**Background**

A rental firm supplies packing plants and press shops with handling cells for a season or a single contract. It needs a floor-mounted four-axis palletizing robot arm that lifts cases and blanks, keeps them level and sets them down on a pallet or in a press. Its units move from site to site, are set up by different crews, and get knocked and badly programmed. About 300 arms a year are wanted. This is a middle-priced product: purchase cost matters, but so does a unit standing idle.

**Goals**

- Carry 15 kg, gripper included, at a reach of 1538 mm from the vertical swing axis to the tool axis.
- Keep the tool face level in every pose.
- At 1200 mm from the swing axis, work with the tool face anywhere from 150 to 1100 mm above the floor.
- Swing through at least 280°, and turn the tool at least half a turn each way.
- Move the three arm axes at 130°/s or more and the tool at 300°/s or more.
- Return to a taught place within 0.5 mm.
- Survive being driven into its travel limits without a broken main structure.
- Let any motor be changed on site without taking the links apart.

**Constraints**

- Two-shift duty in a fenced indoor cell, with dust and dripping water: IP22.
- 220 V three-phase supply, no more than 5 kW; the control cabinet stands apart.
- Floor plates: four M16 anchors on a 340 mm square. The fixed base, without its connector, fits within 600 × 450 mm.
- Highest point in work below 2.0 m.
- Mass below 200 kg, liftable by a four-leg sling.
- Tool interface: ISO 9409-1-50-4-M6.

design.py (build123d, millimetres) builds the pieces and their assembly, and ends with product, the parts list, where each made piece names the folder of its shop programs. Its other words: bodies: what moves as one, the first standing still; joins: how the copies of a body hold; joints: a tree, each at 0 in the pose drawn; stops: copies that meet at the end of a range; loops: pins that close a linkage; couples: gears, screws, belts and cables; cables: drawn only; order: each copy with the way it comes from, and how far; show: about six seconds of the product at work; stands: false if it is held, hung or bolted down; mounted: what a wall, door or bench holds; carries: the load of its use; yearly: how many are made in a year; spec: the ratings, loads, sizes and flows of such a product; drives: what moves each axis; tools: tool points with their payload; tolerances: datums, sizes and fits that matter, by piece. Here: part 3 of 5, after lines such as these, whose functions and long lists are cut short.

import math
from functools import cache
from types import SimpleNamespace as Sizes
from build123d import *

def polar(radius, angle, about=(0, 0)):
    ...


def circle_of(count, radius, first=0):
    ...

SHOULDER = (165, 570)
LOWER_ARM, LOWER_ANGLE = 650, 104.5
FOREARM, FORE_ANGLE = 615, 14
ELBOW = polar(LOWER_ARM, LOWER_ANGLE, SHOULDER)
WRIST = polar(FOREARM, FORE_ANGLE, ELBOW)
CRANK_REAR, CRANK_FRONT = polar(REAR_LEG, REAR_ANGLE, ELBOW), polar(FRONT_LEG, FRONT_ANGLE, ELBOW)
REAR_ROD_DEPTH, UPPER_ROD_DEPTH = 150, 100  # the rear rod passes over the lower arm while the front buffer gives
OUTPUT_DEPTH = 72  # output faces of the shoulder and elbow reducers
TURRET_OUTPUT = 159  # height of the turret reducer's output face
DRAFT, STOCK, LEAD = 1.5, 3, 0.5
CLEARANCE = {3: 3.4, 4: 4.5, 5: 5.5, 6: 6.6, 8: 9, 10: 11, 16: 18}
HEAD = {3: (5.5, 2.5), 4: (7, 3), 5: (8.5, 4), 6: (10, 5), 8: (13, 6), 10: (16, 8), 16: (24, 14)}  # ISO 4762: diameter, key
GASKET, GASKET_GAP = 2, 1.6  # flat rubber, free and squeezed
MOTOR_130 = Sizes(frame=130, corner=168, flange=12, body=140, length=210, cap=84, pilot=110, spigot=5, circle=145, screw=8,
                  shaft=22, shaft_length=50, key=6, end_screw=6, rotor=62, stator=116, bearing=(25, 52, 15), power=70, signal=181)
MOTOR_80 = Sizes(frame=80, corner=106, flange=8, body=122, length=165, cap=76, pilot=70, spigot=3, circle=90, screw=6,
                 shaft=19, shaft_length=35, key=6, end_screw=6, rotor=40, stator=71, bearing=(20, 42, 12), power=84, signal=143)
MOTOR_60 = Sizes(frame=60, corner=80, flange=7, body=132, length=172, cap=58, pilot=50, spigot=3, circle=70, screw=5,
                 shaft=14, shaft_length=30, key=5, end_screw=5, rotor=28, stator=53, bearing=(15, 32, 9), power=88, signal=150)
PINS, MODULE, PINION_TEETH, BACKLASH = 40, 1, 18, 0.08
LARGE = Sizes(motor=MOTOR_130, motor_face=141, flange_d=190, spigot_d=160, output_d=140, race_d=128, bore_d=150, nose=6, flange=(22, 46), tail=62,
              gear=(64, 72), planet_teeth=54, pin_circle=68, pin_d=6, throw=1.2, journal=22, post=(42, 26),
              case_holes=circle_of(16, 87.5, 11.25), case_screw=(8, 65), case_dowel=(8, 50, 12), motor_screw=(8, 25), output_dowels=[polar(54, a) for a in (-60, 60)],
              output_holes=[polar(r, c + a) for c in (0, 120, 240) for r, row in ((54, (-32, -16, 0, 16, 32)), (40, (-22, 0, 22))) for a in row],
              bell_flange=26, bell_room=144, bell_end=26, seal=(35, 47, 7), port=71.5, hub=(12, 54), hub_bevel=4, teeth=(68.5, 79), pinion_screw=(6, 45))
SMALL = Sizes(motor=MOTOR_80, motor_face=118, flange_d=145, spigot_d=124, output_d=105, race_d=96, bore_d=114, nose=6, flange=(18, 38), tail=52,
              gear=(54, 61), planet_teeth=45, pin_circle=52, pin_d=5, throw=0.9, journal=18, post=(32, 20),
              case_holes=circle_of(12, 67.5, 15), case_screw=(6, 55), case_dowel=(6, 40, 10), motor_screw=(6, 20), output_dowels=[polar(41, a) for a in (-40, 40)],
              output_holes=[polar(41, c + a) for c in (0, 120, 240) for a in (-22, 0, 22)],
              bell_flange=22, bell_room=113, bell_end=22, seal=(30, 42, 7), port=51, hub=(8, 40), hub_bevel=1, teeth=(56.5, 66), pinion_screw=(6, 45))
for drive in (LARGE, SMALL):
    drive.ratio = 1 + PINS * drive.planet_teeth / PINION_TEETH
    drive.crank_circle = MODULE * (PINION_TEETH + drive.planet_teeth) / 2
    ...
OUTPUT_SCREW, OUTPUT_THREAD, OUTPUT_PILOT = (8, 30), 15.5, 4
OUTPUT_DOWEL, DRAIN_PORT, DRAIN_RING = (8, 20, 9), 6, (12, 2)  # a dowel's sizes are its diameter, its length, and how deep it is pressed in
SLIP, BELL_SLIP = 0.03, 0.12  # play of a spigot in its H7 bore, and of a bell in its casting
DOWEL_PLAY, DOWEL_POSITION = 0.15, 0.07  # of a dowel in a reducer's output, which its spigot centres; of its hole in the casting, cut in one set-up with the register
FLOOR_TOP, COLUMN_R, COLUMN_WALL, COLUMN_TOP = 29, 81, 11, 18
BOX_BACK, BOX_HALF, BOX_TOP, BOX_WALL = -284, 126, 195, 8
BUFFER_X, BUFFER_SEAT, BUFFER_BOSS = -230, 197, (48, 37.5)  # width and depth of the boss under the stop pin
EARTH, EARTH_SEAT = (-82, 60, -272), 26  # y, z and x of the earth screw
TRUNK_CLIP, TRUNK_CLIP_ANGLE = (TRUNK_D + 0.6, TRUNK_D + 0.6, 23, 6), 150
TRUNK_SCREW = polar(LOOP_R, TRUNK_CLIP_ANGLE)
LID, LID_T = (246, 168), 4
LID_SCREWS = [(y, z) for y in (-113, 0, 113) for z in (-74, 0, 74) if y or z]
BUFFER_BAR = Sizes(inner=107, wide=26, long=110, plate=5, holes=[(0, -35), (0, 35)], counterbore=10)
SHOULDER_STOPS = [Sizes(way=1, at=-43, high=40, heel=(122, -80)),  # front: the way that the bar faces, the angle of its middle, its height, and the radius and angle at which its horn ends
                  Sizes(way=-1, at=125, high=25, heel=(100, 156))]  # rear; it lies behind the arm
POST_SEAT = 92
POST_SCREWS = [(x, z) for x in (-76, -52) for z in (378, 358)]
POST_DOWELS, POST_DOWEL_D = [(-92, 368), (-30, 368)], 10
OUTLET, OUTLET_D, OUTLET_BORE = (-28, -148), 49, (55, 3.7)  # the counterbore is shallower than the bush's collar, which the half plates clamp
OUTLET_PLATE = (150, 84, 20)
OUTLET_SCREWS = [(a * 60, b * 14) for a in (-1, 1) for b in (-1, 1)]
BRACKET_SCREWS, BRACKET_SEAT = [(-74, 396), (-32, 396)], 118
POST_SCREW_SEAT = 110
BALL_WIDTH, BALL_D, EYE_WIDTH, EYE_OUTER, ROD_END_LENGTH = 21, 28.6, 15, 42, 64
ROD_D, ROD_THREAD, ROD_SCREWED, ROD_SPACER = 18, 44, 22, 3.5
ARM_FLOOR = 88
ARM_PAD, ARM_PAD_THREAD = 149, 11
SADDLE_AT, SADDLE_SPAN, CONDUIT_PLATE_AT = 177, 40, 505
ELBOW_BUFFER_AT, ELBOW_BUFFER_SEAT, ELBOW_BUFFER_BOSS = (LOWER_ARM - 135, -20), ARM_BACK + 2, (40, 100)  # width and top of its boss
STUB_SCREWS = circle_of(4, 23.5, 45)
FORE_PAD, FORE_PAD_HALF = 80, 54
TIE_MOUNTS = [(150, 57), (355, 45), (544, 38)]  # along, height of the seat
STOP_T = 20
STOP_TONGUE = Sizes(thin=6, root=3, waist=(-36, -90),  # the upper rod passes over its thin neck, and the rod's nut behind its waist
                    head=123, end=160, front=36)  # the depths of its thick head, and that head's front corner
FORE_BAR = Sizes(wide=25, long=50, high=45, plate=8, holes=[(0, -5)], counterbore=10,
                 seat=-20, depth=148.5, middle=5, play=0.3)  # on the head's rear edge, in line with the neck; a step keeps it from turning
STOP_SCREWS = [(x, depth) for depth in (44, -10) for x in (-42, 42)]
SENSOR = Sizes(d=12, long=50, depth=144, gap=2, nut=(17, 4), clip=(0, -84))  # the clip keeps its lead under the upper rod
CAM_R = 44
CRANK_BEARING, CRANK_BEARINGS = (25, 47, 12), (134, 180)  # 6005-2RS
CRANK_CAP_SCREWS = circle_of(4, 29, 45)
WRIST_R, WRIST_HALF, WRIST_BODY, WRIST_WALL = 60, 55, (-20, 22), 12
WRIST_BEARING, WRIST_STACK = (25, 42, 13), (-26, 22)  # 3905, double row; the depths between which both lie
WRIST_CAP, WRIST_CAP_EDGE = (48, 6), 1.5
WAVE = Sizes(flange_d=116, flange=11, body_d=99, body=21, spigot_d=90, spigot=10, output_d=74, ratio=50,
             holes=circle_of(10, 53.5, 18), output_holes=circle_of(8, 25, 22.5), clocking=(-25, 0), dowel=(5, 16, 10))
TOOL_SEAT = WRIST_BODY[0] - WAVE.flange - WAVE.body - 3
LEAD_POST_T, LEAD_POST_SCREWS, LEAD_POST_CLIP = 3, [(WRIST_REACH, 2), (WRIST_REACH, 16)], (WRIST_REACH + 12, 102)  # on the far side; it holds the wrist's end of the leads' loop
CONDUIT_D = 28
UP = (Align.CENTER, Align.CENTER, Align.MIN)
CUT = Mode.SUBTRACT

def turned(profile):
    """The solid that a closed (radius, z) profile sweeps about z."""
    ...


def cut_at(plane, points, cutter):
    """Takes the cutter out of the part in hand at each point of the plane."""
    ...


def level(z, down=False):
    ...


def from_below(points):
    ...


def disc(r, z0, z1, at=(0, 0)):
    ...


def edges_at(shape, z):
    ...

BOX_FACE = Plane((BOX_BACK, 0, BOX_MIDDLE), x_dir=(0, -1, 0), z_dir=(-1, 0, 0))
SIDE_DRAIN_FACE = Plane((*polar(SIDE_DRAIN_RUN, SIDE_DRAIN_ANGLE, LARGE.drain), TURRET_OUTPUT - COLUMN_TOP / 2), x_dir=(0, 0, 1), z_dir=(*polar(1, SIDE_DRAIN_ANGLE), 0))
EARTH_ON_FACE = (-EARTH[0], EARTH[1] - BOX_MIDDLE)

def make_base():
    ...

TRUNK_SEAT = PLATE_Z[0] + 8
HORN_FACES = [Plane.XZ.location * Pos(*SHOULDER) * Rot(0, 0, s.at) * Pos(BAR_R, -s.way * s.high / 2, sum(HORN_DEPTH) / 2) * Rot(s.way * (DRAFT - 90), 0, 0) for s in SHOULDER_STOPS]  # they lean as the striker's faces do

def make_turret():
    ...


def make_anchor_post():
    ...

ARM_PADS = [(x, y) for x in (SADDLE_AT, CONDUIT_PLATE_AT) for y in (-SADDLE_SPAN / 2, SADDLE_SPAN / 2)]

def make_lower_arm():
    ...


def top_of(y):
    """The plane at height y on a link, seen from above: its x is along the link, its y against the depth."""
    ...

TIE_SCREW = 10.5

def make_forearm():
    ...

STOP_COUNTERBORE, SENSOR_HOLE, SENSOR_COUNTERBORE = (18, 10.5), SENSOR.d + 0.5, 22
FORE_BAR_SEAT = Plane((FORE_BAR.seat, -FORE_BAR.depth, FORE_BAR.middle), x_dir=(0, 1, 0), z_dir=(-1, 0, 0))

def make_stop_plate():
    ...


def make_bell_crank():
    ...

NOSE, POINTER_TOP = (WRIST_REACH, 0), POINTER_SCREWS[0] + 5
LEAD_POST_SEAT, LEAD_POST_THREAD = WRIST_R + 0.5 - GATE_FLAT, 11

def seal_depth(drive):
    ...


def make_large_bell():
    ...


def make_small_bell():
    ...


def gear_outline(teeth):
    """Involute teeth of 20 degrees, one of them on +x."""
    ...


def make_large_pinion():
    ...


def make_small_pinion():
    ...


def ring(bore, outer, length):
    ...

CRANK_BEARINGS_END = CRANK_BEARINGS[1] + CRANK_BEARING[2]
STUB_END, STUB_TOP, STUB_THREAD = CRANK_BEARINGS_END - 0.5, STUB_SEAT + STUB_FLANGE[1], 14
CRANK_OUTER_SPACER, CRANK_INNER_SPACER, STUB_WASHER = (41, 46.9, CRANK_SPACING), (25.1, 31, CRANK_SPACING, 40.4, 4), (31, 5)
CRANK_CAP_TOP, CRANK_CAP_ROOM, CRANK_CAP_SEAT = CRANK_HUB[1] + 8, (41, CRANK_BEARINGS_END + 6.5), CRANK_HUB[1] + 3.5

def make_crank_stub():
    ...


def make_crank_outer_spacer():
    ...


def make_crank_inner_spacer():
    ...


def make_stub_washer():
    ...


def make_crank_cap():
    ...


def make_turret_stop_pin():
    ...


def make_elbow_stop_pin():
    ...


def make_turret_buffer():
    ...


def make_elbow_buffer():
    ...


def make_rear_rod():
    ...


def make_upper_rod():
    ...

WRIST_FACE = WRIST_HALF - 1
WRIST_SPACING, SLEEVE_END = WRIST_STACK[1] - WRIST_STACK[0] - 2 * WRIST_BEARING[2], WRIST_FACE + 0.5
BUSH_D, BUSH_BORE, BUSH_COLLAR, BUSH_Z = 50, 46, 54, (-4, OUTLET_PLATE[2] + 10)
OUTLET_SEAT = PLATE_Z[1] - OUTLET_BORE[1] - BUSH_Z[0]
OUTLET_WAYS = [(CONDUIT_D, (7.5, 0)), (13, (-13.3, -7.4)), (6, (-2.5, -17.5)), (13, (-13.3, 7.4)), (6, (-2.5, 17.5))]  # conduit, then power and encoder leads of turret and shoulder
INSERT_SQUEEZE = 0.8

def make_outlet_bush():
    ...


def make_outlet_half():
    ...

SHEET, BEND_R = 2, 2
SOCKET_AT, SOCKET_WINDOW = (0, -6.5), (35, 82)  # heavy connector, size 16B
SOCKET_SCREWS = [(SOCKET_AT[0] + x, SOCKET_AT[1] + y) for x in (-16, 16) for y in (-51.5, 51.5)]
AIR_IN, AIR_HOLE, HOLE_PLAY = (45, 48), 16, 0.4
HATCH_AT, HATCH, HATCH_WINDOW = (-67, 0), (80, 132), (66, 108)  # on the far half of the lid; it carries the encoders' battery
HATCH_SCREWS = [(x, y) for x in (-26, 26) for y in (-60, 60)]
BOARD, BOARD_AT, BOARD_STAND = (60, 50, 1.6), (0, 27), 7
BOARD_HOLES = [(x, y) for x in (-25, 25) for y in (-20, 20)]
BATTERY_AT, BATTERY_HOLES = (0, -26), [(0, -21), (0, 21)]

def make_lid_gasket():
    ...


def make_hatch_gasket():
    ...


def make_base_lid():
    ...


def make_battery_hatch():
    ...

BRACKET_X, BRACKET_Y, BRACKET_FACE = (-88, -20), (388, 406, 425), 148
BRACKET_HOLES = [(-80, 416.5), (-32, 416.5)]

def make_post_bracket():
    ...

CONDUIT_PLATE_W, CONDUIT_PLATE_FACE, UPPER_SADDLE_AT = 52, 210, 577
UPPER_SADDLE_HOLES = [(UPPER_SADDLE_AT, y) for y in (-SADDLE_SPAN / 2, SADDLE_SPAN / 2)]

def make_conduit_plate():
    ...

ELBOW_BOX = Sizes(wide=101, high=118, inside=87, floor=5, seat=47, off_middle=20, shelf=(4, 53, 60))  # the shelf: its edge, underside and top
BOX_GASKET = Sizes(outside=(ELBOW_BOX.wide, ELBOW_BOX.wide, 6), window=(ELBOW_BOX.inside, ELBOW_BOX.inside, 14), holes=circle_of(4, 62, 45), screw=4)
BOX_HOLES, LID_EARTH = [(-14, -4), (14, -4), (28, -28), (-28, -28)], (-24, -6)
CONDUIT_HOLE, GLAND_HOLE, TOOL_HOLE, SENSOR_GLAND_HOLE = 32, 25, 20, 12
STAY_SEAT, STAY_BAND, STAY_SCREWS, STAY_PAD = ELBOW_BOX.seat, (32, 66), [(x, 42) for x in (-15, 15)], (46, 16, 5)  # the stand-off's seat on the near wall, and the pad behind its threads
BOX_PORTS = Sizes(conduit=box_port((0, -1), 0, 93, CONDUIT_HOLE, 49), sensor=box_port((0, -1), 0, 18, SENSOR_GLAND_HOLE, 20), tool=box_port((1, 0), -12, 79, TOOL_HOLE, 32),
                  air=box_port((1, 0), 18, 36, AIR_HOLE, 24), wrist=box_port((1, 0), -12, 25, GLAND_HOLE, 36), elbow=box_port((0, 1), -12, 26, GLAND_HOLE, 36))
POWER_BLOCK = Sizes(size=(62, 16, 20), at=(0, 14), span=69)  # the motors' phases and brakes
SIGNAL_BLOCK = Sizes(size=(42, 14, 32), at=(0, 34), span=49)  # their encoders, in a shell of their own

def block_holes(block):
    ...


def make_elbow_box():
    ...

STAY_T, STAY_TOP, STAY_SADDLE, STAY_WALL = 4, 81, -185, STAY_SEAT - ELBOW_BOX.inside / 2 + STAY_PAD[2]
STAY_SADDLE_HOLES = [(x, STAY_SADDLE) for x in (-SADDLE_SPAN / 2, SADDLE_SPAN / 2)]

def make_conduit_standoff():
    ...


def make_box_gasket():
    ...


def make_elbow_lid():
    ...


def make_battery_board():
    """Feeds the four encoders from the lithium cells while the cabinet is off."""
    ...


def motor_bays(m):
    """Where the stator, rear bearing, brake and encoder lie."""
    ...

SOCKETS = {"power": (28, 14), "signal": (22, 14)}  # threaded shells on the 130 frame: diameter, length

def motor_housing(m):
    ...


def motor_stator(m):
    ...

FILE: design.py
def motor_rotor(m):
    bay, shaft, journal, coil = motor_bays(m), m.shaft / 2 - 0.008, m.bearing[0] / 2 - 0.02, m.frame / 12
    low, high, wide = bay.stator[0] + coil, bay.stator[1] - coil, m.bearing[2]
    with BuildPart() as rotor:
        add(turned([(0, -m.shaft_length), (shaft - LEAD, -m.shaft_length), (shaft, LEAD - m.shaft_length), (shaft, -m.spigot), (journal, -m.spigot), (journal, wide + 2.05), (journal + 2, wide + 2.05),
                    (journal + 2, low), (m.rotor / 2, low), (m.rotor / 2, high), (journal + 2, high), (journal + 2, bay.bearing - 0.05), (journal, bay.bearing - 0.05), (journal, bay.brake[0] - 1),
                    (bay.tail, bay.brake[0] - 1), (bay.tail, bay.brake[1] - 7), (m.stator / 2 - 8, bay.brake[1] - 7), (m.stator / 2 - 8, bay.brake[1] - 4), (bay.tail, bay.brake[1] - 4),
                    (bay.tail, bay.encoder[0] + 7), (15, bay.encoder[0] + 7), (15, bay.encoder[0] + 8), (0, bay.encoder[0] + 8)]))
        with BuildSketch(Plane.YZ.offset(shaft - 2)), Locations((0, -m.shaft_length / 2 - 3)):  # parallel key, DIN 6885
            SlotOverall(m.shaft_length - 14, m.key - 0.03, rotation=90)
        extrude(amount=2 + m.key * 0.4)
        cut_at(level(-m.shaft_length, down=True), [(0, 0)], disc(m.end_screw / 2, 0, -20))
    return rotor.part


def motor_brake(m):
    bay = motor_bays(m)
    (low, high), bore, outer = bay.brake, bay.tail + 1, m.stator / 2 - 2
    with BuildPart() as brake:
        add(turned([(bore, low), (outer, low), (outer, high), (bore, high), (bore, high - 3.8), (outer - 5, high - 3.8), (outer - 5, high - 7.2), (bore, high - 7.2)]))
    return brake.part


def motor_encoder(m):
    bay = motor_bays(m)
    (low, high), bore = bay.encoder, bay.tail + 1
    with BuildPart() as encoder:
        add(turned([(bore, low), (19, low), (19, high - 6), (22, high - 6), (22, high - 4.4), (8, high - 4.4), (8, high - 2), (0, high - 2), (0, high - 8), (16, high - 8), (16, low + 5), (bore, low + 5)]))
    return encoder.part


def motor_bearing(m):
    return ring(*m.bearing)


def motor_plug(name, reach, barrel, drop):
    """An elbow plug; its nut starts at z = 0 and its barrel points to +x."""
    d, length = SOCKETS[name]
    with BuildPart() as plug:
        add(turned([(d / 2, 0), (d / 2 + 4, 0), (d / 2 + 5, 1), (d / 2 + 5, 20), (d / 2 + 2, 22), (d / 2 + 2, 32), (d / 2 + 4, 33), (d / 2 + 4, 42), (d / 2 + 1, 44), (d / 2 + 1, reach - 16), (0, reach - 16), (0, length), (d / 2, length)]))
        with BuildSketch(level(reach - 16)):
            Circle(d / 2 + 1)
        revolve(axis=Axis((16, 0, reach - 16), (0, 1, 0)), revolution_arc=90)
        with Locations(Plane((16, 0, reach), x_dir=(0, 0, 1), z_dir=(1, 0, 0))):
            add(turned([(0, 0), (barrel / 2, 0), (barrel / 2, drop - 24), (barrel / 2 + 1.5, drop - 23), (barrel / 2 + 1.5, drop - 17), (barrel / 2, drop - 16), (0, drop - 16)]))
    return plug.part


POWER_PLUG, SIGNAL_PLUG = (89, 32, 46), (77, 28, 42)  # reach, barrel, drop


def disc_bays(drive):
    thick = (drive.flange[1] - drive.flange[0]) / 2
    return [(drive.flange[0] + 0.3, drive.flange[0] + thick - 0.2), (drive.flange[0] + thick + 0.2, drive.flange[1] - 0.3)]


def race_width(drive):
    return drive.flange[0] - drive.nose - 6


def crank_places(drive):
    return circle_of(3, drive.crank_circle, 60)


def case_groove(drive):
    """Middle of the O-ring on the spigot, and the ring's bore."""
    return drive.tail - 6, drive.spigot_d - 3


def reducer_case(drive):
    spigot, flange, bore, (low, high), groove = (drive.spigot_d - SLIP) / 2, drive.flange_d / 2, drive.bore_d / 2, drive.flange, case_groove(drive)
    with BuildPart() as case:
        add(turned([(bore, drive.nose), (spigot - 1, drive.nose), (spigot, drive.nose + 1), (spigot, low), (flange - 1, low), (flange, low + 1), (flange, high - 1), (flange - 1, high), (spigot, high),
                    (spigot, groove[0] - 1.4), (groove[1] / 2, groove[0] - 1.4), (groove[1] / 2, groove[0] + 1.4), (spigot, groove[0] + 1.4), (spigot, drive.tail - 1), (spigot - 1, drive.tail),
                    (bore, drive.tail), (bore, high), (drive.pin_circle, high), (drive.pin_circle, low), (bore, low)]))
        with Locations(*((*p, low) for p in circle_of(PINS, drive.pin_circle))):
            Cylinder(drive.pin_d / 2, high - low, align=UP)
        cut_at(level(low), drive.case_holes, disc(CLEARANCE[drive.case_screw[0]] / 2, 0, high - low))
        cut_at(level(low), [drive.clocking], disc(drive.case_dowel[0] / 2, 0, high - low))
    return case.part


def reducer_carrier(drive):
    output, race, (low, high), step, ring_r = (drive.output_d - SLIP) / 2, drive.race_d / 2 - 0.03, drive.flange, drive.nose + 6, DRAIN_RING[0] / 2
    with BuildPart() as carrier:
        add(turned([(0, 0), (output - LEAD, 0), (output, LEAD), (output, step - 0.05), (race, step - 0.05), (race, low - 0.2), (0, low - 0.2)]))
        end = high + race_width(drive) + 0.05
        add(turned([(12, high + 0.2), (race, high + 0.2), (race, end), (race + 3, end), (race + 3, drive.tail), (12, drive.tail)]))
        with Locations(*((*p, low - 1) for p in circle_of(3, drive.post[0]))):
            Cylinder(drive.post[1] / 2, high - low + 2, align=UP)
        cut_at(level(0), crank_places(drive), disc(drive.journal / 2 + 0.03, 4, drive.tail))
        cut_at(level(0), [drive.drain], disc(DRAIN_PORT / 2, 0, 5) + (disc(ring_r + 2.8, 0, 1.5) - disc(ring_r, 0, 1.5)))
        cut_at(level(0), drive.output_dowels, disc((OUTPUT_DOWEL[0] + DOWEL_PLAY) / 2, 0, OUTPUT_DOWEL[1] - OUTPUT_DOWEL[2] + 1))
        cut_at(level(0, down=True), drive.output_holes, disc(4, 0, -OUTPUT_THREAD))
    return carrier.part


def reducer_crankshaft(drive):
    """Two eccentrics half a turn apart, their roller bearings, and the planet gear."""
    with BuildPart() as shaft:
        add(disc(drive.journal / 2, 4.05, drive.flange[0]))
        add(disc(drive.journal / 2 - 3, drive.flange[0], drive.flange[1]))
        add(disc(drive.journal / 2, drive.flange[1], drive.gear[0]))
        for (low, high), side in zip(disc_bays(drive), (1, -1)):
            add(disc(drive.journal / 2 + 1.5, low, high, (0, side * drive.throw)))
        with BuildSketch(level(drive.gear[0])):
            add(gear_outline(drive.planet_teeth), rotation=180 / drive.planet_teeth)
        extrude(amount=drive.gear[1] - drive.gear[0])
    return shaft.part


def reducer_disc(drive):
    """39 lobes; a hollow lies on +y. The second disc is the first turned over."""
    radius, throw, pin, flank = drive.pin_circle, drive.throw, drive.pin_d / 2 + 0.12, []
    for k in range(10 * (PINS - 1)):
        t = 2 * math.pi * k / (10 * (PINS - 1))
        lean = math.atan2(math.sin((1 - PINS) * t), radius / (throw * PINS) - math.cos((1 - PINS) * t))
        flank.append(Vector(-(radius * math.sin(t) - throw * math.sin(PINS * t) - pin * math.sin(t + lean)), radius * math.cos(t) - throw * math.cos(PINS * t) - pin * math.cos(t + lean)))
    low, high = disc_bays(drive)[0]
    with BuildPart() as part:
        with BuildSketch():
            add(Face(Wire([Edge.make_spline((flank + flank[:1])[k:k + 11]) for k in range(0, len(flank), 10)])))
            with Locations(*crank_places(drive)):
                Circle(drive.journal / 2 + 1.53, mode=CUT)
            with Locations(*circle_of(3, drive.post[0])):
                Circle(drive.post[1] / 2 + throw + 0.6, mode=CUT)
            Circle(13, mode=CUT)
        extrude(amount=(high - low) / 2, both=True)
    return part.part


def reducer_bearing(drive):
    return ring(drive.race_d, drive.bore_d, race_width(drive))


def lip_seal(bore, outer, wide):
    """Drawn as it is when free: the lip half a millimetre into its shaft, the rubber rim a tenth into its bore."""
    r, R = bore / 2, outer / 2 + 0.1
    with BuildPart() as seal:
        add(turned([(R, 0), (R, wide), (r + 0.6, wide), (r - 0.5, wide * 0.3), (r + 0.8, 0.5), (r + 1.6, 0.5), (r + 1.8, wide - 1.5), (R - 1.4, wide - 1.5), (R - 1.4, 0)]))
    return seal.part


def o_ring(bore, cord):
    with BuildPart() as part:
        Torus((bore + cord) / 2, cord / 2)
    return part.part


# ---- Bought: strain wave unit with crossed-roller bearing; z = 0 is its flange's upper face
WAVE_BOTTOM, WAVE_ROLLERS, WAVE_GROOVE = -WAVE.flange - WAVE.body, (40, -22, 5), (5, WAVE.spigot_d - 3)
WAVE_SHAFT_END = WRIST_BODY[1] - WRIST_BODY[0] - MOTOR_60.shaft_length
WAVE_SCREW_SEAT = WAVE_SHAFT_END - 6


def wave_case():
    spigot, (r, z, v), (at, groove) = (WAVE.spigot_d - SLIP) / 2, WAVE_ROLLERS, WAVE_GROOVE
    with BuildPart() as case:
        add(turned([(33, WAVE.spigot), (spigot - 1, WAVE.spigot), (spigot, WAVE.spigot - 1), (spigot, at + 1.4), (groove / 2, at + 1.4), (groove / 2, at - 1.4), (spigot, at - 1.4), (spigot, 0),
                    (WAVE.flange_d / 2 - 1, 0), (WAVE.flange_d / 2, -1), (WAVE.flange_d / 2, 1 - WAVE.flange), (WAVE.flange_d / 2 - 1, -WAVE.flange), (WAVE.body_d / 2, -WAVE.flange),
                    (WAVE.body_d / 2, WAVE_BOTTOM + 1), (WAVE.body_d / 2 - 1, WAVE_BOTTOM), (r + 0.05, WAVE_BOTTOM), (r + 0.05, z - v), (r + v, z), (r + 0.05, z + v), (r + 0.05, -4), (32, -4), (32, WAVE.spigot - 1)]))
        cut_at(level(0), WAVE.holes, disc(CLEARANCE[4] / 2, 0, -WAVE.flange))
    return case.part


def wave_rollers():
    r, z, v = WAVE_ROLLERS
    with BuildPart() as rollers:
        add(turned([(r + v - 0.02, z), (r, z + v - 0.02), (r - v + 0.08, z), (r, z - v + 0.02)]))
    return rollers.part


def wave_output():
    """The flexspline's cup on the inner ring of the bearing."""
    (r, z, v), hub, seat = WAVE_ROLLERS, (WAVE.output_d - SLIP) / 2, TOOL_SEAT - WRIST_BODY[0]
    with BuildPart() as output:
        add(turned([(0, seat), (hub - LEAD, seat), (hub, seat + LEAD), (hub, WAVE_BOTTOM), (r - 0.05, WAVE_BOTTOM), (r - 0.05, z - v), (r - v, z), (r - 0.05, z + v), (r - 0.05, z + v + 1),
                    (31.9, z + v + 1), (31.9, 7), (31, 7), (31, z + v + 1), (0, z + v + 1)]))
        cut_at(level(seat, down=True), WAVE.output_holes, disc(2, 0, -10))
        cut_at(level(seat), [WAVE.clocking], disc((WAVE.dowel[0] + DOWEL_PLAY) / 2, 0, WAVE.dowel[1] - WAVE.dowel[2] + 1))
    return output.part


def wave_generator():
    with BuildPart() as generator:
        bore, hole = MOTOR_60.shaft / 2, CLEARANCE[MOTOR_60.end_screw] / 2
        add(turned([(7, -2), (30.4, -2), (30.9, -1), (30.9, 7.5), (13, 7.5), (13, 34), (bore + LEAD, 34), (bore, 34 - LEAD), (bore, WAVE_SHAFT_END), (hole, WAVE_SHAFT_END), (hole, WAVE_SCREW_SEAT), (7, WAVE_SCREW_SEAT)]))
        with BuildSketch(level(WAVE_SHAFT_END + 2)):
            Rectangle(bore + 2.3, MOTOR_60.key, align=(Align.MIN, Align.CENTER))
        extrude(amount=32, mode=CUT)
    return generator.part


# ---- Bought: fasteners, bearings, rod ends, buffers and harness fittings
def socket_in(top, key, deep):
    with BuildSketch(level(top), mode=Mode.PRIVATE) as hexagon:
        RegularPolygon(key / 2, 6, major_radius=False)
    return Solid.extrude(hexagon.sketch.faces()[0], (0, 0, -deep))


@cache
def cap_screw(size, length):
    head, key = HEAD[size]
    tip = min(0.12 * size, 0.6)
    with BuildPart() as screw:
        add(turned([(0, -length), (size / 2 - tip, -length), (size / 2, tip - length), (size / 2, 0), (head / 2, 0), (head / 2, 0.9 * size), (head / 2 - 0.08 * size, size), (0, size)]))
        add(socket_in(size, key, 0.55 * size), mode=CUT)
    return screw.part


def flat_screw(size, length):
    with BuildPart() as screw:
        add(turned([(0, -length), (size / 2 - 0.6, -length), (size / 2, 0.6 - length), (size / 2, -0.62 * size), (1.12 * size, 0), (0, 0)]))
        add(socket_in(0, 4, 0.42 * size), mode=CUT)
    return screw.part


def set_screw(size, length):
    with BuildPart() as screw:
        add(turned([(0, -length), (size / 2 - 0.6, -length), (size / 2, 0.6 - length), (size / 2, 0), (0, 0)]))
        add(socket_in(0, size / 2, 3), mode=CUT)
    return screw.part


def nut(size, flats, high):
    corner = flats / math.sqrt(3)
    edge = min(0.1 * high, 1.5)
    with BuildPart() as part:
        with BuildSketch():
            RegularPolygon(flats / 2, 6, major_radius=False)
        extrude(amount=high)
        add(turned([(size / 2, 0), (flats / 2, 0), (corner + 0.1, edge), (corner + 0.1, high - edge), (flats / 2, high), (size / 2, high)]), mode=Mode.INTERSECT)
    return part.part


def drain_plug():
    """M8, with a collar whose underside lies on z = 0."""
    with BuildPart() as plug:
        add(turned([(0, -8), (3.4, -8), (4, -7.4), (4, 0), (8, 0), (8, 3), (7, 4), (0, 4)]))
        add(socket_in(4, 4, 4), mode=CUT)
    return plug.part


def dowel(d, length):
    with BuildPart() as pin:
        add(turned([(0, 0), (d / 2 - 0.6, 0), (d / 2, 0.6), (d / 2, length - 0.6), (d / 2 - 0.6, length), (0, length)]))
    return pin.part


def ball_bearing(bore, outer, wide, land):
    """Inner and outer ring."""
    with BuildPart() as inner:
        add(turned([(bore / 2, 0), (land / 2, 0), (land / 2, wide), (bore / 2, wide)]))
    with BuildPart() as ring_:
        add(turned([(land / 2 + 0.05, 0.3), (outer / 2 - 3, 0.3), (outer / 2 - 3, 0), (outer / 2, 0), (outer / 2, wide), (outer / 2 - 3, wide), (outer / 2 - 3, wide - 0.3), (land / 2 + 0.05, wide - 0.3)]))
    return inner.part, ring_.part


def rod_end():
    """The eye lies about z, the shank points to +x."""
    with BuildPart() as end:
        with BuildSketch():
            Circle(EYE_OUTER / 2)
            Polygon(polar(EYE_OUTER / 2, 52), polar(EYE_OUTER / 2, -52), (27, -9), (27, 9), align=None)
        extrude(amount=EYE_WIDTH / 2, both=True)
        with Locations(Plane.YZ):
            add(turned([(0, 17), (7, 17), (11, 26), (11, ROD_END_LENGTH - 10), (13, ROD_END_LENGTH - 8), (13, ROD_END_LENGTH - 1), (12, ROD_END_LENGTH), (0, ROD_END_LENGTH)]))
        with Locations((ROD_END_LENGTH - 5, 0, 13), (ROD_END_LENGTH - 5, 0, -13)):
            Box(10, 26, 3.9, mode=CUT)
        cut_at(Plane.YZ.offset(ROD_END_LENGTH), [(0, 0)], disc(8, 0, -28))
        Sphere(BALL_D / 2 + 0.03, mode=CUT)
    return end.part


def rod_ball():
    with BuildPart() as ball:
        Sphere(BALL_D / 2)
        Box(BALL_D + 1, BALL_D + 1, BALL_WIDTH, mode=Mode.INTERSECT)
        Cylinder(8.02, BALL_WIDTH, mode=CUT)
    return ball.part


def buffer_bar(high, bar=BUFFER_BAR):
    """Polyurethane bonded to a steel strip, with sunk screw holes."""
    with BuildPart() as part:
        Box(bar.wide, bar.long, high, align=UP)
        fillet(edges_at(part.part, high), 2)
        cut_at(level(bar.plate), bar.holes, disc(bar.counterbore / 2, 0, high) + disc(CLEARANCE[5] / 2, 0, -bar.plate))
    return part.part


def limit_sensor():
    """Its face lies on z = 0."""
    r = SENSOR.d / 2
    with BuildPart() as sensor:
        add(turned([(0, 0), (r - 0.6, 0), (r, 0.6), (r, SENSOR.long - 6), (r - 1, SENSOR.long - 6), (r - 1, SENSOR.long), (0, SENSOR.long)]))
    return sensor.part


def outlet_insert():
    """Drawn as it is when free, a little larger than its bush."""
    with BuildPart() as insert:
        with BuildSketch(level(BUSH_Z[0])):
            Circle(BUSH_BORE / 2 + INSERT_SQUEEZE)
            for d, at in OUTLET_WAYS:
                with Locations(at):
                    Circle(d / 2, mode=CUT)
        extrude(amount=BUSH_Z[1] - BUSH_Z[0])
    return insert.part


def gland(thread, flats, bore, long, stem=10):
    """Its shoulder lies on z = 0 and its thread points to -z."""
    with BuildPart() as part:
        add(nut(bore, flats, long * 0.45))
        add(turned([(bore / 2, -stem), (thread / 2, -stem), (thread / 2, 0), (flats / 2 - 1, 0), (flats / 2 - 1, long - 3), (max(flats / 2 - 4, bore / 2 + 1), long), (bore / 2, long)]))
    return part.part


GLAND_TOP, GLAND_WAYS = 25, [(8, 4), (6, -5)]  # the insert's holes: diameter and place


def lead_gland():
    """M25, with its cap nut and an insert for two leads."""
    with BuildPart() as part:
        add(gland(GLAND_HOLE, 29, 19, 12))
        with Locations((0, 0, 8)):
            add(nut(19, 29, 9))
        add(turned([(9.5, 12), (14, 12), (14, GLAND_TOP - 4), (11.5, GLAND_TOP), (9.5, GLAND_TOP)]))
        with BuildSketch(level(GLAND_TOP - 12)):
            Circle(9.5)
            for d, x in GLAND_WAYS:
                with Locations((x, 0)):
                    Circle(d / 2, mode=CUT)
        extrude(amount=11)
    return part.part


def tool_socket():
    with BuildPart() as socket:
        add(turned([(0, -12), (10, -12), (10, 0), (15, 0), (15, 3), (10, 3), (10, 7), (13, 7), (13, 14), (9, 17), (0, 17)]))
        with BuildSketch(Plane.YZ):  # the strap that keeps the cap
            with Locations((-13, 10)):
                SlotOverall(22, 13)
                SlotOverall(19, 10, mode=CUT)
        extrude(amount=3, both=True)
    return socket.part


STRAP, CONDUIT_GRIP = 1.2, CONDUIT_D / 2 + 0.1


def saddle():
    """The conduit runs along x."""
    with BuildPart() as part:
        with BuildSketch(Plane.YZ):
            with Locations((0, CONDUIT_GRIP)):
                Circle(CONDUIT_GRIP + STRAP)
                Rectangle(2 * (CONDUIT_GRIP + STRAP), CONDUIT_GRIP, align=(Align.CENTER, Align.MAX))
            Rectangle(SADDLE_SPAN + 12, STRAP, align=(Align.CENTER, Align.MIN))
            with Locations((0, CONDUIT_GRIP)):
                Circle(CONDUIT_GRIP, mode=CUT)
                Rectangle(2 * CONDUIT_GRIP, CONDUIT_D, align=(Align.CENTER, Align.MAX), mode=CUT)
            Rectangle(80, 10, align=(Align.CENTER, Align.MAX), mode=CUT)
        extrude(amount=6, both=True)
        fillet([e for e in part.edges().filter_by(Axis.Z) if abs(e.center().Y) > SADDLE_SPAN / 2], 4)
        cut_at(level(0), [(0, -SADDLE_SPAN / 2), (0, SADDLE_SPAN / 2)], disc(CLEARANCE[4] / 2, 0, STRAP))
    return part.part


def loop_clip(wide, high, reach, screw):
    """A P-clip: the screw is at the origin, the loop lies toward +y and runs along x."""
    with BuildPart() as clip:
        with BuildSketch(Plane.YZ):
            with Locations((-screw - 1, 0)):
                Rectangle(reach + screw + 1, STRAP, align=Align.MIN)
            with Locations((reach, high / 2 + STRAP + 0.01)):
                RectangleRounded(wide + 2 * STRAP, high + 2 * STRAP - 0.1, high / 2 + STRAP - 0.1)
                RectangleRounded(wide, high, high / 2 - 0.05, mode=CUT)
        extrude(amount=screw + 1, both=True)
        add(disc(CLEARANCE[screw] / 2, 0, STRAP), mode=CUT)
    return clip.part


def twin_clip(*sizes):
    """Two loops, with the screw between them."""
    with BuildPart() as clip, PolarLocations(0, 2):
        add(loop_clip(*sizes))
    return clip.part


CONDUIT_CLIP, LEAD_CLIP, SENSOR_CLIP = (2 * CONDUIT_GRIP + 0.4, 2 * CONDUIT_GRIP + 0.4, 23, 5), (18, 10, 16, 4), (4.2, 4.2, 8, 4)
LEAD_CLIP_TURNS, SLEEVE_TIP = (0, -13, 70, -115), (140, -6)  # the third clip points the leads to the far side, and the fourth takes them in from below
SOCKET_HIGH, HOOD_HIGH = 38, 80


def main_socket():
    """Bulkhead housing with its insert and two latches; its long side lies along y."""
    with BuildPart() as socket:
        with BuildSketch():
            RectangleRounded(43, 113, 4)
        extrude(amount=4)
        with BuildSketch():
            RectangleRounded(43, 93, 5)
        extrude(amount=SOCKET_HIGH)
        with Locations((0, 0, -12)):
            Box(33, 78, SOCKET_HIGH + 24, align=UP)
        cut_at(level(0), [(x - SOCKET_AT[0], y - SOCKET_AT[1]) for x, y in SOCKET_SCREWS], disc(CLEARANCE[4] / 2, 0, 4))
        with BuildPart(mode=Mode.PRIVATE) as latch:
            with BuildSketch(Plane.YZ) as cheek:
                Polygon((24, 18), (35, 16), (57, 33), (64, 46), (56, 46), (49, 42), (42, 58), (28, 62), (24, 54), (33, 48), (33, 38), (22, 30), align=None)
                fillet(cheek.vertices(), 2)
            extrude(amount=24, both=True)
            with Locations((0, 0, 40)):
                Box(44, 114, 60, mode=CUT)
            with Locations(Plane.YZ.location * Pos(29, 24)):
                Cylinder(3.5, 52)
            with Locations(*(Plane.YZ.offset(x).location * Pos(*rivet) for x in (-24, 24) for rivet in ((42, 36), (38, 52)))):
                Cylinder(2.5, 2)
        add([latch.part, latch.part.mirror(Plane.XZ)])
    return socket.part


def main_plug():
    """Hood with top entry; z = 0 lies on the housing."""
    with BuildPart() as plug:
        for z, wide, long in ((0, 43, 102), (32, 43, 98), (HOOD_HIGH, 38, 72)):
            with BuildSketch(level(z)):
                RectangleRounded(wide, long, 6)
        loft(ruled=True)
        with Locations((0, 0, HOOD_HIGH)):
            add(nut(25, 32, 10))
        add(turned([(12.5, HOOD_HIGH), (15.5, HOOD_HIGH), (15.5, HOOD_HIGH + 20), (14, HOOD_HIGH + 23), (12.5, HOOD_HIGH + 23)]))
        with Locations(*((a * 21, y, 52) for a in (-1, 1) for y in (-24, -12, 0, 12, 24))):
            Box(2, 4, 26)
        with Locations(*(Plane.YZ.location * Pos(y, 9.6) for y in (-28, 28))):  # pins under the latches' hooks
            Cylinder(3, 45.2)
        Box(34, 79, 30, align=UP, mode=CUT)
    return plug.part


def battery_pack():
    with BuildPart() as pack:
        with BuildSketch():
            RectangleRounded(58, 34, 3)
        extrude(amount=18)
        with BuildSketch():
            SlotCenterToCenter(2 * BATTERY_HOLES[1][1], 8, rotation=90)
        extrude(amount=3)
        cut_at(level(0), BATTERY_HOLES, disc(CLEARANCE[3] / 2, 0, 3))
    return pack.part


def plug_block(block):
    """A keyed plug on its header, which has an ear at each end; the leads go in on -y."""
    long, wide, high = block.size
    with BuildPart() as part:
        with BuildSketch():
            SlotCenterToCenter(block.span, 7)
        extrude(amount=4)
        Box(long, wide, high / 2, align=UP)
        Box(long - 1, wide - 2, high, align=UP)
        cut_at(level(0), [(a * block.span / 2, 0) for a in (-1, 1)], disc(CLEARANCE[3] / 2, 0, 4))
    return part.part


def earth_lug():
    with BuildPart() as lug:
        Cylinder(5.5, 1, align=UP)
        Box(6, 18, 1, align=(Align.CENTER, Align.MIN, Align.MIN))
        with Locations((0, 14, 0)):
            Box(6, 8, 5, align=UP)
        Cylinder(CLEARANCE[5] / 2, 1, align=UP, mode=CUT)
    return lug.part


def lead_sleeve():
    """The sleeve over the wrist motor's in-line plugs, from the middle clip on; x is along the leads."""
    wide, high = LEAD_CLIP[0] - 0.1, LEAD_CLIP[1] - 0.1
    rows = [(-8, 0, wide, high), (7, 0, wide, high), (22, 1.5, 23, 14), (45, 2, 26, 17), (80, 0.5, 28, 19), (110, -2, 26, 16), (128, -5, 22, 13), (*SLEEVE_TIP, wide, high)]
    with BuildPart() as sleeve:
        for wall, mode in ((0, Mode.ADD), (0.8, CUT)):
            for x, z, w, h in rows:
                with BuildSketch(Plane.YZ.offset(x)), Locations((0, z)):
                    SlotOverall(w - 2 * wall, h - 2 * wall)
            loft(ruled=True, mode=mode)
    return sleeve.part


# ---- Where the pieces stand
def side(point, angle=0):
    """A frame in the arm's plane: x at that angle, z toward the rods' side."""
    x, z = polar(1, angle)
    return Plane((point[0], 0, point[1]), x_dir=(x, 0, z), z_dir=(0, -1, 0)).location


def spread(place, points, z=0, turn=Location()):
    return [place * Pos(x, y, z) * turn for x, y in points]


FLIP = Rot(180, 0, 0)
HOME, FLAT, ON_ARM, ON_FOREARM, ON_CRANK = Location(), side((0, 0)), side(SHOULDER, LOWER_ANGLE), side(ELBOW, FORE_ANGLE), side(ELBOW)
ON_WRIST, ON_PIVOT = Pos(WRIST[0], 0, WRIST[1]), side(WRIST)
ON_NOSE, ON_LID, ON_OUTLET = ON_WRIST * Pos(*NOSE), BOX_FACE.location * Pos(0, 0, GASKET_GAP), Pos(*OUTLET, OUTLET_SEAT)
ON_WAVE, ON_WRIST_MOTOR = ON_NOSE * Pos(0, 0, WRIST_BODY[0]), ON_NOSE * Pos(0, 0, WRIST_BODY[1])
ON_TIP, ON_STUB = ON_FOREARM * Pos(FOREARM, 0), ON_ARM * Pos(LOWER_ARM, 0)
ON_HATCH, ON_SOCKET, ON_AIR_IN = ON_LID * Pos(*HATCH_AT, LID_T + GASKET_GAP), ON_LID * Pos(*SOCKET_AT, LID_T), ON_LID * Pos(*AIR_IN, LID_T)
ON_BOARD, ON_BATTERY = ON_HATCH * Pos(*BOARD_AT, -BOARD_STAND) * FLIP, ON_HATCH * Pos(*BATTERY_AT) * FLIP
ON_EARTH = BOX_FACE.location * Pos(*EARTH_ON_FACE, BOX_BACK - EARTH[2])
ON_STOP = ON_FOREARM * top_of(FORE_PAD).location
ON_SENSOR, ON_TONGUE = ON_STOP * Pos(0, -SENSOR.depth, CAM_R + SENSOR.gap - FORE_PAD), ON_STOP * Pos(0, -SENSOR.depth)
ON_SENSOR_CLIP = ON_STOP * Pos(*SENSOR.clip, STOP_TONGUE.thin) * Rot(0, 0, 90)
ON_FORE_BAR = ON_STOP * FORE_BAR_SEAT.location

ON_BOX = ON_STOP * Pos(0, ELBOW_BOX.off_middle, STOP_T)
ON_BOX_LID = ON_BOX * Pos(0, 0, ELBOW_BOX.high + GASKET_GAP)
ON_PORT = Sizes(**{name: ON_BOX * port.face.location for name, port in vars(BOX_PORTS).items()})
ON_GLANDS = Sizes(wrist=ON_PORT.wrist * Rot(0, 0, 180), elbow=ON_PORT.elbow)
ON_POWER, ON_SIGNAL = (ON_BOX * Pos(*block.at, ELBOW_BOX.shelf[2]) for block in (POWER_BLOCK, SIGNAL_BLOCK))
ON_TRUNK_CLIPS = [Pos(*TRUNK_SCREW, z) * Rot(0, 0, TRUNK_CLIP_ANGLE - 90) * Rot(0, over, 0) for z, over in ((FLOOR_TOP, 0), (TRUNK_SEAT, 180))]
BOX_SCREWS = spread(ON_BOX, BOX_HOLES, ELBOW_BOX.floor)
EARTH_LUGS = [ON_EARTH * Rot(0, 0, 30), BOX_SCREWS[-1], ON_BOX_LID * Pos(*LID_EARTH) * FLIP]
BEHIND_SHEET, BEHIND_WALL, OVER_LUG = Pos(0, 0, -SHEET) * FLIP, Pos(0, 0, ELBOW_BOX.inside / 2 - ELBOW_BOX.seat) * FLIP, Pos(0, 0, 1.8)
UNDER_COVER = Pos(0, 0, -(GASKET + GASKET_GAP) / 2)
ON_TURRET_STOP, ON_ELBOW_STOP = Pos(BUFFER_X, 0, BUFFER_SEAT), ON_ARM * Pos(*ELBOW_BUFFER_AT, ELBOW_BUFFER_SEAT) * FLIP
ON_SADDLES = [ON_ARM * Pos(SADDLE_AT, 0, ARM_PAD), ON_ARM * Pos(UPPER_SADDLE_AT, 0, CONDUIT_PLATE_FACE), ON_BOX * Pos(0, STAY_SADDLE, STAY_TOP) * Rot(0, 0, 90)]
ON_CONDUIT_CLIP = FLAT * Pos(*BRACKET_HOLES[1], BRACKET_FACE) * Rot(0, 0, 246)
ON_LEAD_POST, ON_POST_FACE = ON_PIVOT * Pos(0, 0, -LEAD_POST_SEAT - LEAD_POST_T), ON_PIVOT * Pos(0, 0, -LEAD_POST_SEAT - LEAD_POST_T) * FLIP
LEAD_SEATS = [*(ON_FOREARM * top_of(seat).location * Pos(x, -TIE_SCREW) for x, seat in TIE_MOUNTS), *spread(ON_POST_FACE, from_below([LEAD_POST_CLIP]))]
ON_LEAD_CLIPS = [seat * Rot(0, 0, turn) for seat, turn in zip(LEAD_SEATS, LEAD_CLIP_TURNS)]
IN_CLIP = (0, LEAD_CLIP[2], LEAD_CLIP[1] / 2 + STRAP + 0.01)
ON_SLEEVE = ON_LEAD_CLIPS[1] * Pos(*IN_CLIP)
RODS = [(side(CRANK_REAR, LOWER_ANGLE + 180) * Pos(0, 0, REAR_ROD_DEPTH), LOWER_ARM), (side(CRANK_FRONT, FORE_ANGLE) * Pos(0, 0, UPPER_ROD_DEPTH), FOREARM)]
ROD_EYES = [place for rod, centres in RODS for place in (rod, rod * Pos(centres, 0) * Rot(0, 0, 180))]
ROD_PINS = [eye * turn for eye, turn in zip(ROD_EYES, (FLIP, HOME, FLIP, HOME))]  # z points to the screw's head
ALONG_ROD = Rot(0, 90, 0) * Rot(0, 0, 90)


def drive_at(drive, origin, x_dir, z_dir, turn):
    """The places of a drive's pieces, with its carrier turned so far against its case."""
    case = Plane(origin, x_dir=x_dir, z_dir=z_dir).location
    carrier, crank, motor = case * Rot(0, 0, turn), -PINS * turn, case * Pos(0, 0, drive.motor_face)
    middles = [sum(bay) / 2 for bay in disc_bays(drive)]
    return Sizes(drive=drive, axis=z_dir, case=case, carrier=carrier, motor=motor, rotor=motor * Rot(0, 0, drive.ratio * turn), bell=case * Pos(0, 0, drive.flange[1]),
                 cranks=spread(carrier, crank_places(drive), turn=Rot(0, 0, crank)),
                 discs=[carrier * Pos(*polar(drive.throw, 90 + crank), middles[0]), carrier * Pos(*polar(drive.throw, 270 + crank), middles[1]) * FLIP],
                 eccentrics=[carrier * Pos(*polar(drive.throw, a + crank, crank_places(drive)[0]), z) for a, z in zip((90, 270), middles)],
                 bearings=[case * Pos(0, 0, z) for z in (drive.flange[0] - race_width(drive), drive.flange[1])],
                 output_seal=case * Pos(0, 0, drive.nose + 0.5), case_ring=case * Pos(0, 0, case_groove(drive)[0]), output_ring=carrier * Pos(*drive.drain, 0.7),
                 shaft_seal=motor * Pos(0, 0, -seal_depth(drive)), port=motor * Pos(0, drive.port, -1), pinion_end=motor * Pos(0, 0, -drive.teeth[1]) * FLIP,
                 case_dowel=case * Pos(*drive.clocking, drive.seat + drive.case_dowel[2] - drive.case_dowel[1]), output_dowels=spread(carrier, drive.output_dowels, -OUTPUT_DOWEL[2]),
                 case_screws=spread(case, drive.case_holes, drive.flange[0], FLIP), motor_screws=spread(motor, drive.motor_holes, drive.motor.flange))


UP_FOREARM = polar(1, FORE_ANGLE + 90)
J1 = drive_at(LARGE, (0, 0, TURRET_OUTPUT), (1, 0, 0), (0, 0, 1), 0)
J2 = drive_at(LARGE, (SHOULDER[0], -OUTPUT_DEPTH, SHOULDER[1]), (0, 0, 1), (0, 1, 0), 90 - LOWER_ANGLE)
J3 = drive_at(SMALL, (ELBOW[0], -OUTPUT_DEPTH, ELBOW[1]), (UP_FOREARM[0], 0, UP_FOREARM[1]), (0, 1, 0), 90 + FORE_ANGLE - LOWER_ANGLE)
BOTH = (J1, J2)
POWER_PLUGS, SIGNAL_PLUGS = [[j.motor * Plane((-x - 4, 0, z), x_dir=way, z_dir=(-1, 0, 0)).location for j, way in zip(BOTH, ((0, 0, -1), (0, -1, 0)))]
                             for x, z in ((MOTOR_130.frame / 2, MOTOR_130.power), (MOTOR_130.cap / 2, MOTOR_130.signal))]


def motor_bearings(place, m):
    return [place * Pos(0, 0, z) for z in (2, motor_bays(m).bearing)]


def placed(places, piece):
    return [place * piece for place in places]


if __name__ == "__main__":
    crank_inner, crank_outer = ball_bearing(*CRANK_BEARING, 32)
    wrist_inner, wrist_outer = ball_bearing(*WRIST_BEARING, 32)
    wrist_bearings = [ON_TIP * Pos(0, 0, z) for z in (WRIST_STACK[0], WRIST_STACK[1] - WRIST_BEARING[2])]
    crank_bearings = [ON_STUB * Pos(0, 0, z) for z in CRANK_BEARINGS]
    wrist_caps = [ON_PIVOT * Pos(0, 0, SLEEVE_END), ON_PIVOT * FLIP * Pos(0, 0, WRIST_FACE)]
    assembly = Compound(children=[
        HOME * make_base(),  # Base-1
        ON_TURRET_STOP * make_turret_stop_pin(),  # Turret stop pin-1
        ON_TURRET_STOP * make_turret_buffer(),  # Turret buffer-1
        *placed(EARTH_LUGS, earth_lug()),  # Earth lug
        *placed([p * Pos(0, 0, 1) for p in EARTH_LUGS], ring(5.3, 10, 0.8)),  # Earth washer
        *placed([EARTH_LUGS[0] * OVER_LUG, EARTH_LUGS[2] * BEHIND_SHEET], cap_screw(5, 10)),  # Earth screw
        EARTH_LUGS[1] * OVER_LUG * cap_screw(5, 16),  # Box earth screw-1
        EARTH_LUGS[2] * OVER_LUG * nut(5, 8, 4.7),  # Earth nut-1
        *placed(ON_TRUNK_CLIPS, twin_clip(*TRUNK_CLIP)),  # Trunk clip
        *placed([p * Pos(0, 0, STRAP) for p in ON_TRUNK_CLIPS], cap_screw(6, 10)),  # Trunk clip screw
        ON_LID * UNDER_COVER * make_lid_gasket(),  # Lid gasket-1
        ON_LID * make_base_lid(),  # Base lid-1
        *placed(spread(ON_LID, LID_SCREWS, LID_T), cap_screw(5, 16)),  # Lid screw
        ON_SOCKET * main_socket(),  # Main socket-1
        *placed(spread(ON_LID, SOCKET_SCREWS, LID_T + 4), cap_screw(4, 8)),  # Socket screw
        ON_SOCKET * Pos(0, 0, SOCKET_HIGH) * main_plug(),  # Main plug-1
        ON_HATCH * UNDER_COVER * make_hatch_gasket(),  # Hatch gasket-1
        ON_HATCH * make_battery_hatch(),  # Battery hatch-1
        *placed(spread(ON_HATCH, HATCH_SCREWS, LID_T), cap_screw(4, 10)),  # Hatch screw
        ON_BOARD * make_battery_board(),  # Battery board-1
        *placed(spread(ON_BOARD, BOARD_HOLES, -BOARD_STAND), ring(3.2, 6, BOARD_STAND)),  # Board spacer
        *placed(spread(ON_BOARD, BOARD_HOLES, BOARD[2]), cap_screw(3, 12)),  # Board screw
        ON_BATTERY * battery_pack(),  # Battery pack-1
        *placed(spread(ON_BATTERY, BATTERY_HOLES, 3), cap_screw(3, 6)),  # Battery screw
        HOME * make_turret(),  # Turret-1
        *placed([j.case for j in BOTH], reducer_case(LARGE)),  # Large reducer case
        *placed([j.carrier for j in BOTH], reducer_carrier(LARGE)),  # Large reducer carrier
        *placed([p for j in BOTH for p in j.cranks], reducer_crankshaft(LARGE)),  # Large crankshaft
        *placed([p for j in BOTH for p in j.discs], reducer_disc(LARGE)),  # Large cycloid disc
        *placed([p for j in BOTH for p in j.bearings], reducer_bearing(LARGE)),  # Large main bearing
        *placed([j.output_seal for j in BOTH], lip_seal(LARGE.output_d, LARGE.bore_d, 5)),  # Large output seal
        *placed([j.case_ring for j in BOTH], o_ring(case_groove(LARGE)[1], 2)),  # Large case O-ring
        *placed([j.output_ring for j in BOTH], o_ring(*DRAIN_RING)),  # Large output O-ring
        *placed([j.case_dowel for j in BOTH], dowel(*LARGE.case_dowel[:2])),  # Large case dowel
        *placed([p for j in (J1, J2, J3) for p in j.output_dowels], dowel(*OUTPUT_DOWEL[:2])),  # Carrier dowel
        *placed([j.bell for j in BOTH], make_large_bell()),  # Large bell
        *placed([j.shaft_seal for j in BOTH], lip_seal(*LARGE.seal)),  # Large shaft seal
        *placed([p for j in BOTH for p in j.case_screws], cap_screw(*LARGE.case_screw)),  # Large case screw
        *placed([j.motor for j in BOTH], motor_housing(MOTOR_130)),  # Large motor housing
        *placed([j.motor for j in BOTH], motor_stator(MOTOR_130)),  # Large motor stator
        *placed([j.rotor for j in BOTH], motor_rotor(MOTOR_130)),  # Large motor rotor
        *placed([j.motor for j in BOTH], motor_brake(MOTOR_130)),  # Large motor brake
        *placed([j.motor for j in BOTH], motor_encoder(MOTOR_130)),  # Large motor encoder
        *placed([p for j in BOTH for p in motor_bearings(j.motor, MOTOR_130)], motor_bearing(MOTOR_130)),  # Large motor bearing
        *placed([p for j in BOTH for p in j.motor_screws], cap_screw(*LARGE.motor_screw)),  # Large motor screw
        *placed([j.rotor for j in BOTH], make_large_pinion()),  # Large pinion
        *placed(POWER_PLUGS, motor_plug("power", *POWER_PLUG)),  # Power plug
        *placed(SIGNAL_PLUGS, motor_plug("signal", *SIGNAL_PLUG)),  # Encoder plug
        *placed([j.pinion_end for j in (J1, J2, J3)], ring(6.1, 11, 1)),  # Pinion seal
        *placed([j.pinion_end * Pos(0, 0, 1) for j in (J1, J2, J3)], cap_screw(*LARGE.pinion_screw)),  # Pinion screw
        *placed([*(j.port for j in (J1, J2, J3)), SIDE_DRAIN_FACE.offset(-4).location], set_screw(8, 8)),  # Grease plug
        *placed(spread(J1.carrier, LARGE.output_holes, -COLUMN_TOP, FLIP), cap_screw(*OUTPUT_SCREW)),  # Carrier screw
        HORN_FACES[0] * buffer_bar(SHOULDER_STOPS[0].high),  # Shoulder buffer-1
        HORN_FACES[1] * buffer_bar(SHOULDER_STOPS[1].high),  # Rear shoulder buffer-1
        *placed([p for face in HORN_FACES for p in spread(face, BUFFER_BAR.holes, BUFFER_BAR.plate)], cap_screw(5, 14)),  # Buffer screw
        ON_OUTLET * make_outlet_bush(),  # Outlet bush-1
        ON_OUTLET * outlet_insert(),  # Outlet insert-1
        *placed([ON_OUTLET, ON_OUTLET * Rot(0, 0, 180)], make_outlet_half()),  # Outlet half
        *placed(spread(ON_OUTLET, OUTLET_SCREWS, OUTLET_PLATE[2]), cap_screw(6, 30)),  # Outlet screw
        FLAT * make_anchor_post(),  # Anchor post-1
        *placed(spread(FLAT, POST_DOWELS, POST_SEAT - 14), dowel(POST_DOWEL_D, 30)),  # Post dowel
        *placed(spread(FLAT, POST_SCREWS, POST_SCREW_SEAT), cap_screw(8, 35)),  # Post screw
        FLAT * make_post_bracket(),  # Post bracket-1
        *placed(spread(FLAT, BRACKET_SCREWS, BRACKET_SEAT + SHEET), cap_screw(5, 10)),  # Bracket screw
        ON_CONDUIT_CLIP * loop_clip(*CONDUIT_CLIP),  # Conduit clip-1
        ON_CONDUIT_CLIP * Pos(0, 0, STRAP) * cap_screw(5, 10),  # Clip screw-1
        ON_CONDUIT_CLIP * BEHIND_SHEET * nut(5, 8, 4.7),  # Clip nut-1
        ON_ARM * make_lower_arm(),  # Lower arm-1
        *placed(spread(ON_ARM, LARGE.output_holes, ARM_FLOOR) + spread(ON_STUB, SMALL.output_holes, ARM_FLOOR), cap_screw(*OUTPUT_SCREW)),  # Arm screw
        ON_ARM * Pos(*LARGE.drain, ARM_FLOOR) * drain_plug(),  # Drain plug-1
        ON_STUB * Pos(*SMALL.drain, ARM_FLOOR) * set_screw(8, 8),  # Arm plug-1
        ON_ELBOW_STOP * make_elbow_stop_pin(),  # Elbow stop pin-1
        ON_ELBOW_STOP * make_elbow_buffer(),  # Elbow buffer-1
        ON_ARM * make_conduit_plate(),  # Conduit plate-1
        *placed(ON_SADDLES, saddle()),  # Saddle
        *placed(spread(ON_ARM, ARM_PADS[:2], ARM_PAD + STRAP) + spread(ON_ARM, ARM_PADS[2:], ARM_PAD + SHEET), cap_screw(4, 10)),  # Pad screw
        *placed(spread(ON_ARM, UPPER_SADDLE_HOLES, CONDUIT_PLATE_FACE + STRAP) + spread(ON_BOX, STAY_SADDLE_HOLES, STAY_TOP + STRAP), cap_screw(4, 8)),  # Saddle screw
        *placed(spread(ON_ARM, UPPER_SADDLE_HOLES, CONDUIT_PLATE_FACE, BEHIND_SHEET), nut(4, 7, 3.2)),  # Saddle nut
        ON_FOREARM * make_forearm(),  # Forearm-1
        J3.case * reducer_case(SMALL),  # Small reducer case-1
        J3.carrier * reducer_carrier(SMALL),  # Small reducer carrier-1
        *placed(J3.cranks, reducer_crankshaft(SMALL)),  # Small crankshaft
        *placed(J3.discs, reducer_disc(SMALL)),  # Small cycloid disc
        *placed(J3.bearings, reducer_bearing(SMALL)),  # Small main bearing
        J3.output_seal * lip_seal(SMALL.output_d, SMALL.bore_d, 5),  # Small output seal-1
        J3.case_ring * o_ring(case_groove(SMALL)[1], 2),  # Small case O-ring-1
        J3.output_ring * o_ring(*DRAIN_RING),  # Small output O-ring-1
        J3.case_dowel * dowel(*SMALL.case_dowel[:2]),  # Small case dowel-1
        J3.bell * make_small_bell(),  # Small bell-1
        J3.shaft_seal * lip_seal(*SMALL.seal),  # Small shaft seal-1
        *placed(J3.case_screws, cap_screw(*SMALL.case_screw)),  # Small case screw
        J3.motor * motor_housing(MOTOR_80),  # Elbow motor housing-1
        J3.motor * motor_stator(MOTOR_80),  # Elbow motor stator-1
        J3.rotor * motor_rotor(MOTOR_80),  # Elbow motor rotor-1
        J3.motor * motor_brake(MOTOR_80),  # Elbow motor brake-1
        J3.motor * motor_encoder(MOTOR_80),  # Elbow motor encoder-1
        *placed(motor_bearings(J3.motor, MOTOR_80), motor_bearing(MOTOR_80)),  # Elbow motor bearing
        *placed(J3.motor_screws, cap_screw(*SMALL.motor_screw)),  # Elbow motor screw
        J3.rotor * make_small_pinion(),  # Small pinion-1
        ON_STOP * make_stop_plate(),  # Stop plate-1
        ON_FORE_BAR * buffer_bar(FORE_BAR.high, FORE_BAR),  # Forearm buffer-1
        ON_FORE_BAR * Pos(*FORE_BAR.holes[0], FORE_BAR.plate) * cap_screw(5, 16),  # Forearm buffer screw-1
        ON_SENSOR * limit_sensor(),  # Limit sensor-1
        *placed([ON_TONGUE * Pos(0, 0, STOP_TONGUE.thin), ON_TONGUE * FLIP], nut(SENSOR.d, *SENSOR.nut)),  # Sensor nut
        ON_SENSOR_CLIP * loop_clip(*SENSOR_CLIP),  # Sensor clip-1
        ON_SENSOR_CLIP * Pos(0, 0, STRAP) * cap_screw(4, 8),  # Sensor clip screw-1
        *placed(spread(ON_STOP, from_below(STOP_SCREWS[:2]), STOP_T), cap_screw(10, 35)),  # Stop plate screw
        *placed(spread(ON_STOP, from_below(STOP_SCREWS[2:]), STOP_T - STOP_COUNTERBORE[1]), cap_screw(10, 25)),  # Sunk plate screw
        ON_BOX * make_elbow_box(),  # Elbow box-1
        *placed(BOX_SCREWS[:-1], cap_screw(5, 12)),  # Box screw
        ON_BOX_LID * UNDER_COVER * make_box_gasket(),  # Box gasket-1
        ON_BOX_LID * make_elbow_lid(),  # Elbow lid-1
        *placed(spread(ON_BOX_LID, BOX_GASKET.holes, SHEET), cap_screw(4, 12)),  # Elbow lid screw
        ON_POWER * plug_block(POWER_BLOCK),  # Junction block-1
        ON_SIGNAL * plug_block(SIGNAL_BLOCK),  # Encoder block-1
        *placed(spread(ON_BOX, block_holes(POWER_BLOCK) + block_holes(SIGNAL_BLOCK), ELBOW_BOX.shelf[2] + 4), cap_screw(3, 10)),  # Junction screw
        ON_PORT.conduit * gland(CONDUIT_HOLE, 41, CONDUIT_D + 0.2, 20),  # Conduit fitting-1
        ON_PORT.conduit * BEHIND_WALL * nut(CONDUIT_HOLE, 38, 6),  # Fitting nut-1
        ON_BOX * make_conduit_standoff(),  # Conduit standoff-1
        *placed(spread(ON_BOX * Plane.XZ.location, STAY_SCREWS, STAY_SEAT + STAY_T), cap_screw(5, 12)),  # Standoff screw
        ON_PORT.sensor * gland(SENSOR_GLAND_HOLE, 15, 4.2, 22, 8),  # Sensor gland-1
        ON_PORT.sensor * BEHIND_WALL * nut(SENSOR_GLAND_HOLE, 15, 3),  # Sensor gland nut-1
        ON_PORT.tool * tool_socket(),  # Tool socket-1
        ON_PORT.tool * BEHIND_WALL * nut(TOOL_HOLE, 24, 4),  # Socket nut-1
        *placed([ON_PORT.air, ON_AIR_IN], gland(AIR_HOLE, 19, 8.2, 11)),  # Air fitting
        *placed([ON_PORT.air * BEHIND_WALL, ON_AIR_IN * Pos(0, 0, -LID_T) * FLIP], nut(AIR_HOLE, 19, 4)),  # Air fitting nut
        *placed([ON_GLANDS.wrist, ON_GLANDS.elbow], lead_gland()),  # Lead gland
        *placed([p * BEHIND_WALL for p in (ON_PORT.wrist, ON_PORT.elbow)], nut(GLAND_HOLE, 29, 4)),  # Gland nut
        *placed(ON_LEAD_CLIPS, loop_clip(*LEAD_CLIP)),  # Lead clip
        *placed([p * Pos(0, 0, STRAP) for p in ON_LEAD_CLIPS], cap_screw(4, 10)),  # Lead clip screw
        ON_SLEEVE * lead_sleeve(),  # Lead sleeve-1
        ON_STUB * make_crank_stub(),  # Crank stub-1
        *placed(spread(ON_STUB, STUB_SCREWS, STUB_TOP), cap_screw(6, 18)),  # Stub screw
        *placed(crank_bearings, crank_inner),  # Crank bearing inner
        *placed(crank_bearings, crank_outer),  # Crank bearing outer
        crank_bearings[0] * Pos(0, 0, CRANK_BEARING[2]) * make_crank_inner_spacer(),  # Crank inner spacer-1
        crank_bearings[0] * Pos(0, 0, CRANK_BEARING[2]) * make_crank_outer_spacer(),  # Crank outer spacer-1
        ON_STUB * Pos(0, 0, CRANK_BEARINGS_END) * make_stub_washer(),  # Stub washer-1
        *placed([ON_STUB * Pos(0, 0, CRANK_BEARINGS_END + STUB_WASHER[1]), *(p * Pos(0, 0, WRIST_CAP[1]) for p in wrist_caps)], flat_screw(6, 16)),  # End screw
        ON_CRANK * make_bell_crank(),  # Bell crank-1
        ON_CRANK * make_crank_cap(),  # Crank cap-1
        *placed(spread(ON_CRANK, CRANK_CAP_SCREWS, CRANK_CAP_SEAT), cap_screw(4, 12)),  # Crank cap screw
        ROD_EYES[0] * Pos(ROD_END_LENGTH - ROD_SCREWED, 0) * ALONG_ROD * make_rear_rod(),  # Rear rod-1
        ROD_EYES[2] * Pos(ROD_END_LENGTH - ROD_SCREWED, 0) * ALONG_ROD * make_upper_rod(),  # Upper rod-1
        *placed(ROD_EYES[::2], rod_end()),  # Right-hand rod end
        *placed(ROD_EYES[1::2], rod_end()),  # Left-hand rod end
        *placed(ROD_EYES[::2], rod_ball()),  # Right-hand rod end ball
        *placed(ROD_EYES[1::2], rod_ball()),  # Left-hand rod end ball
        *placed([p * Pos(ROD_END_LENGTH, 0) * Rot(0, 90, 0) for p in ROD_EYES[::2]], nut(16, 24, 14.8)),  # Right-hand nut
        *placed([p * Pos(ROD_END_LENGTH, 0) * Rot(0, 90, 0) for p in ROD_EYES[1::2]], nut(16, 24, 14.8)),  # Left-hand nut
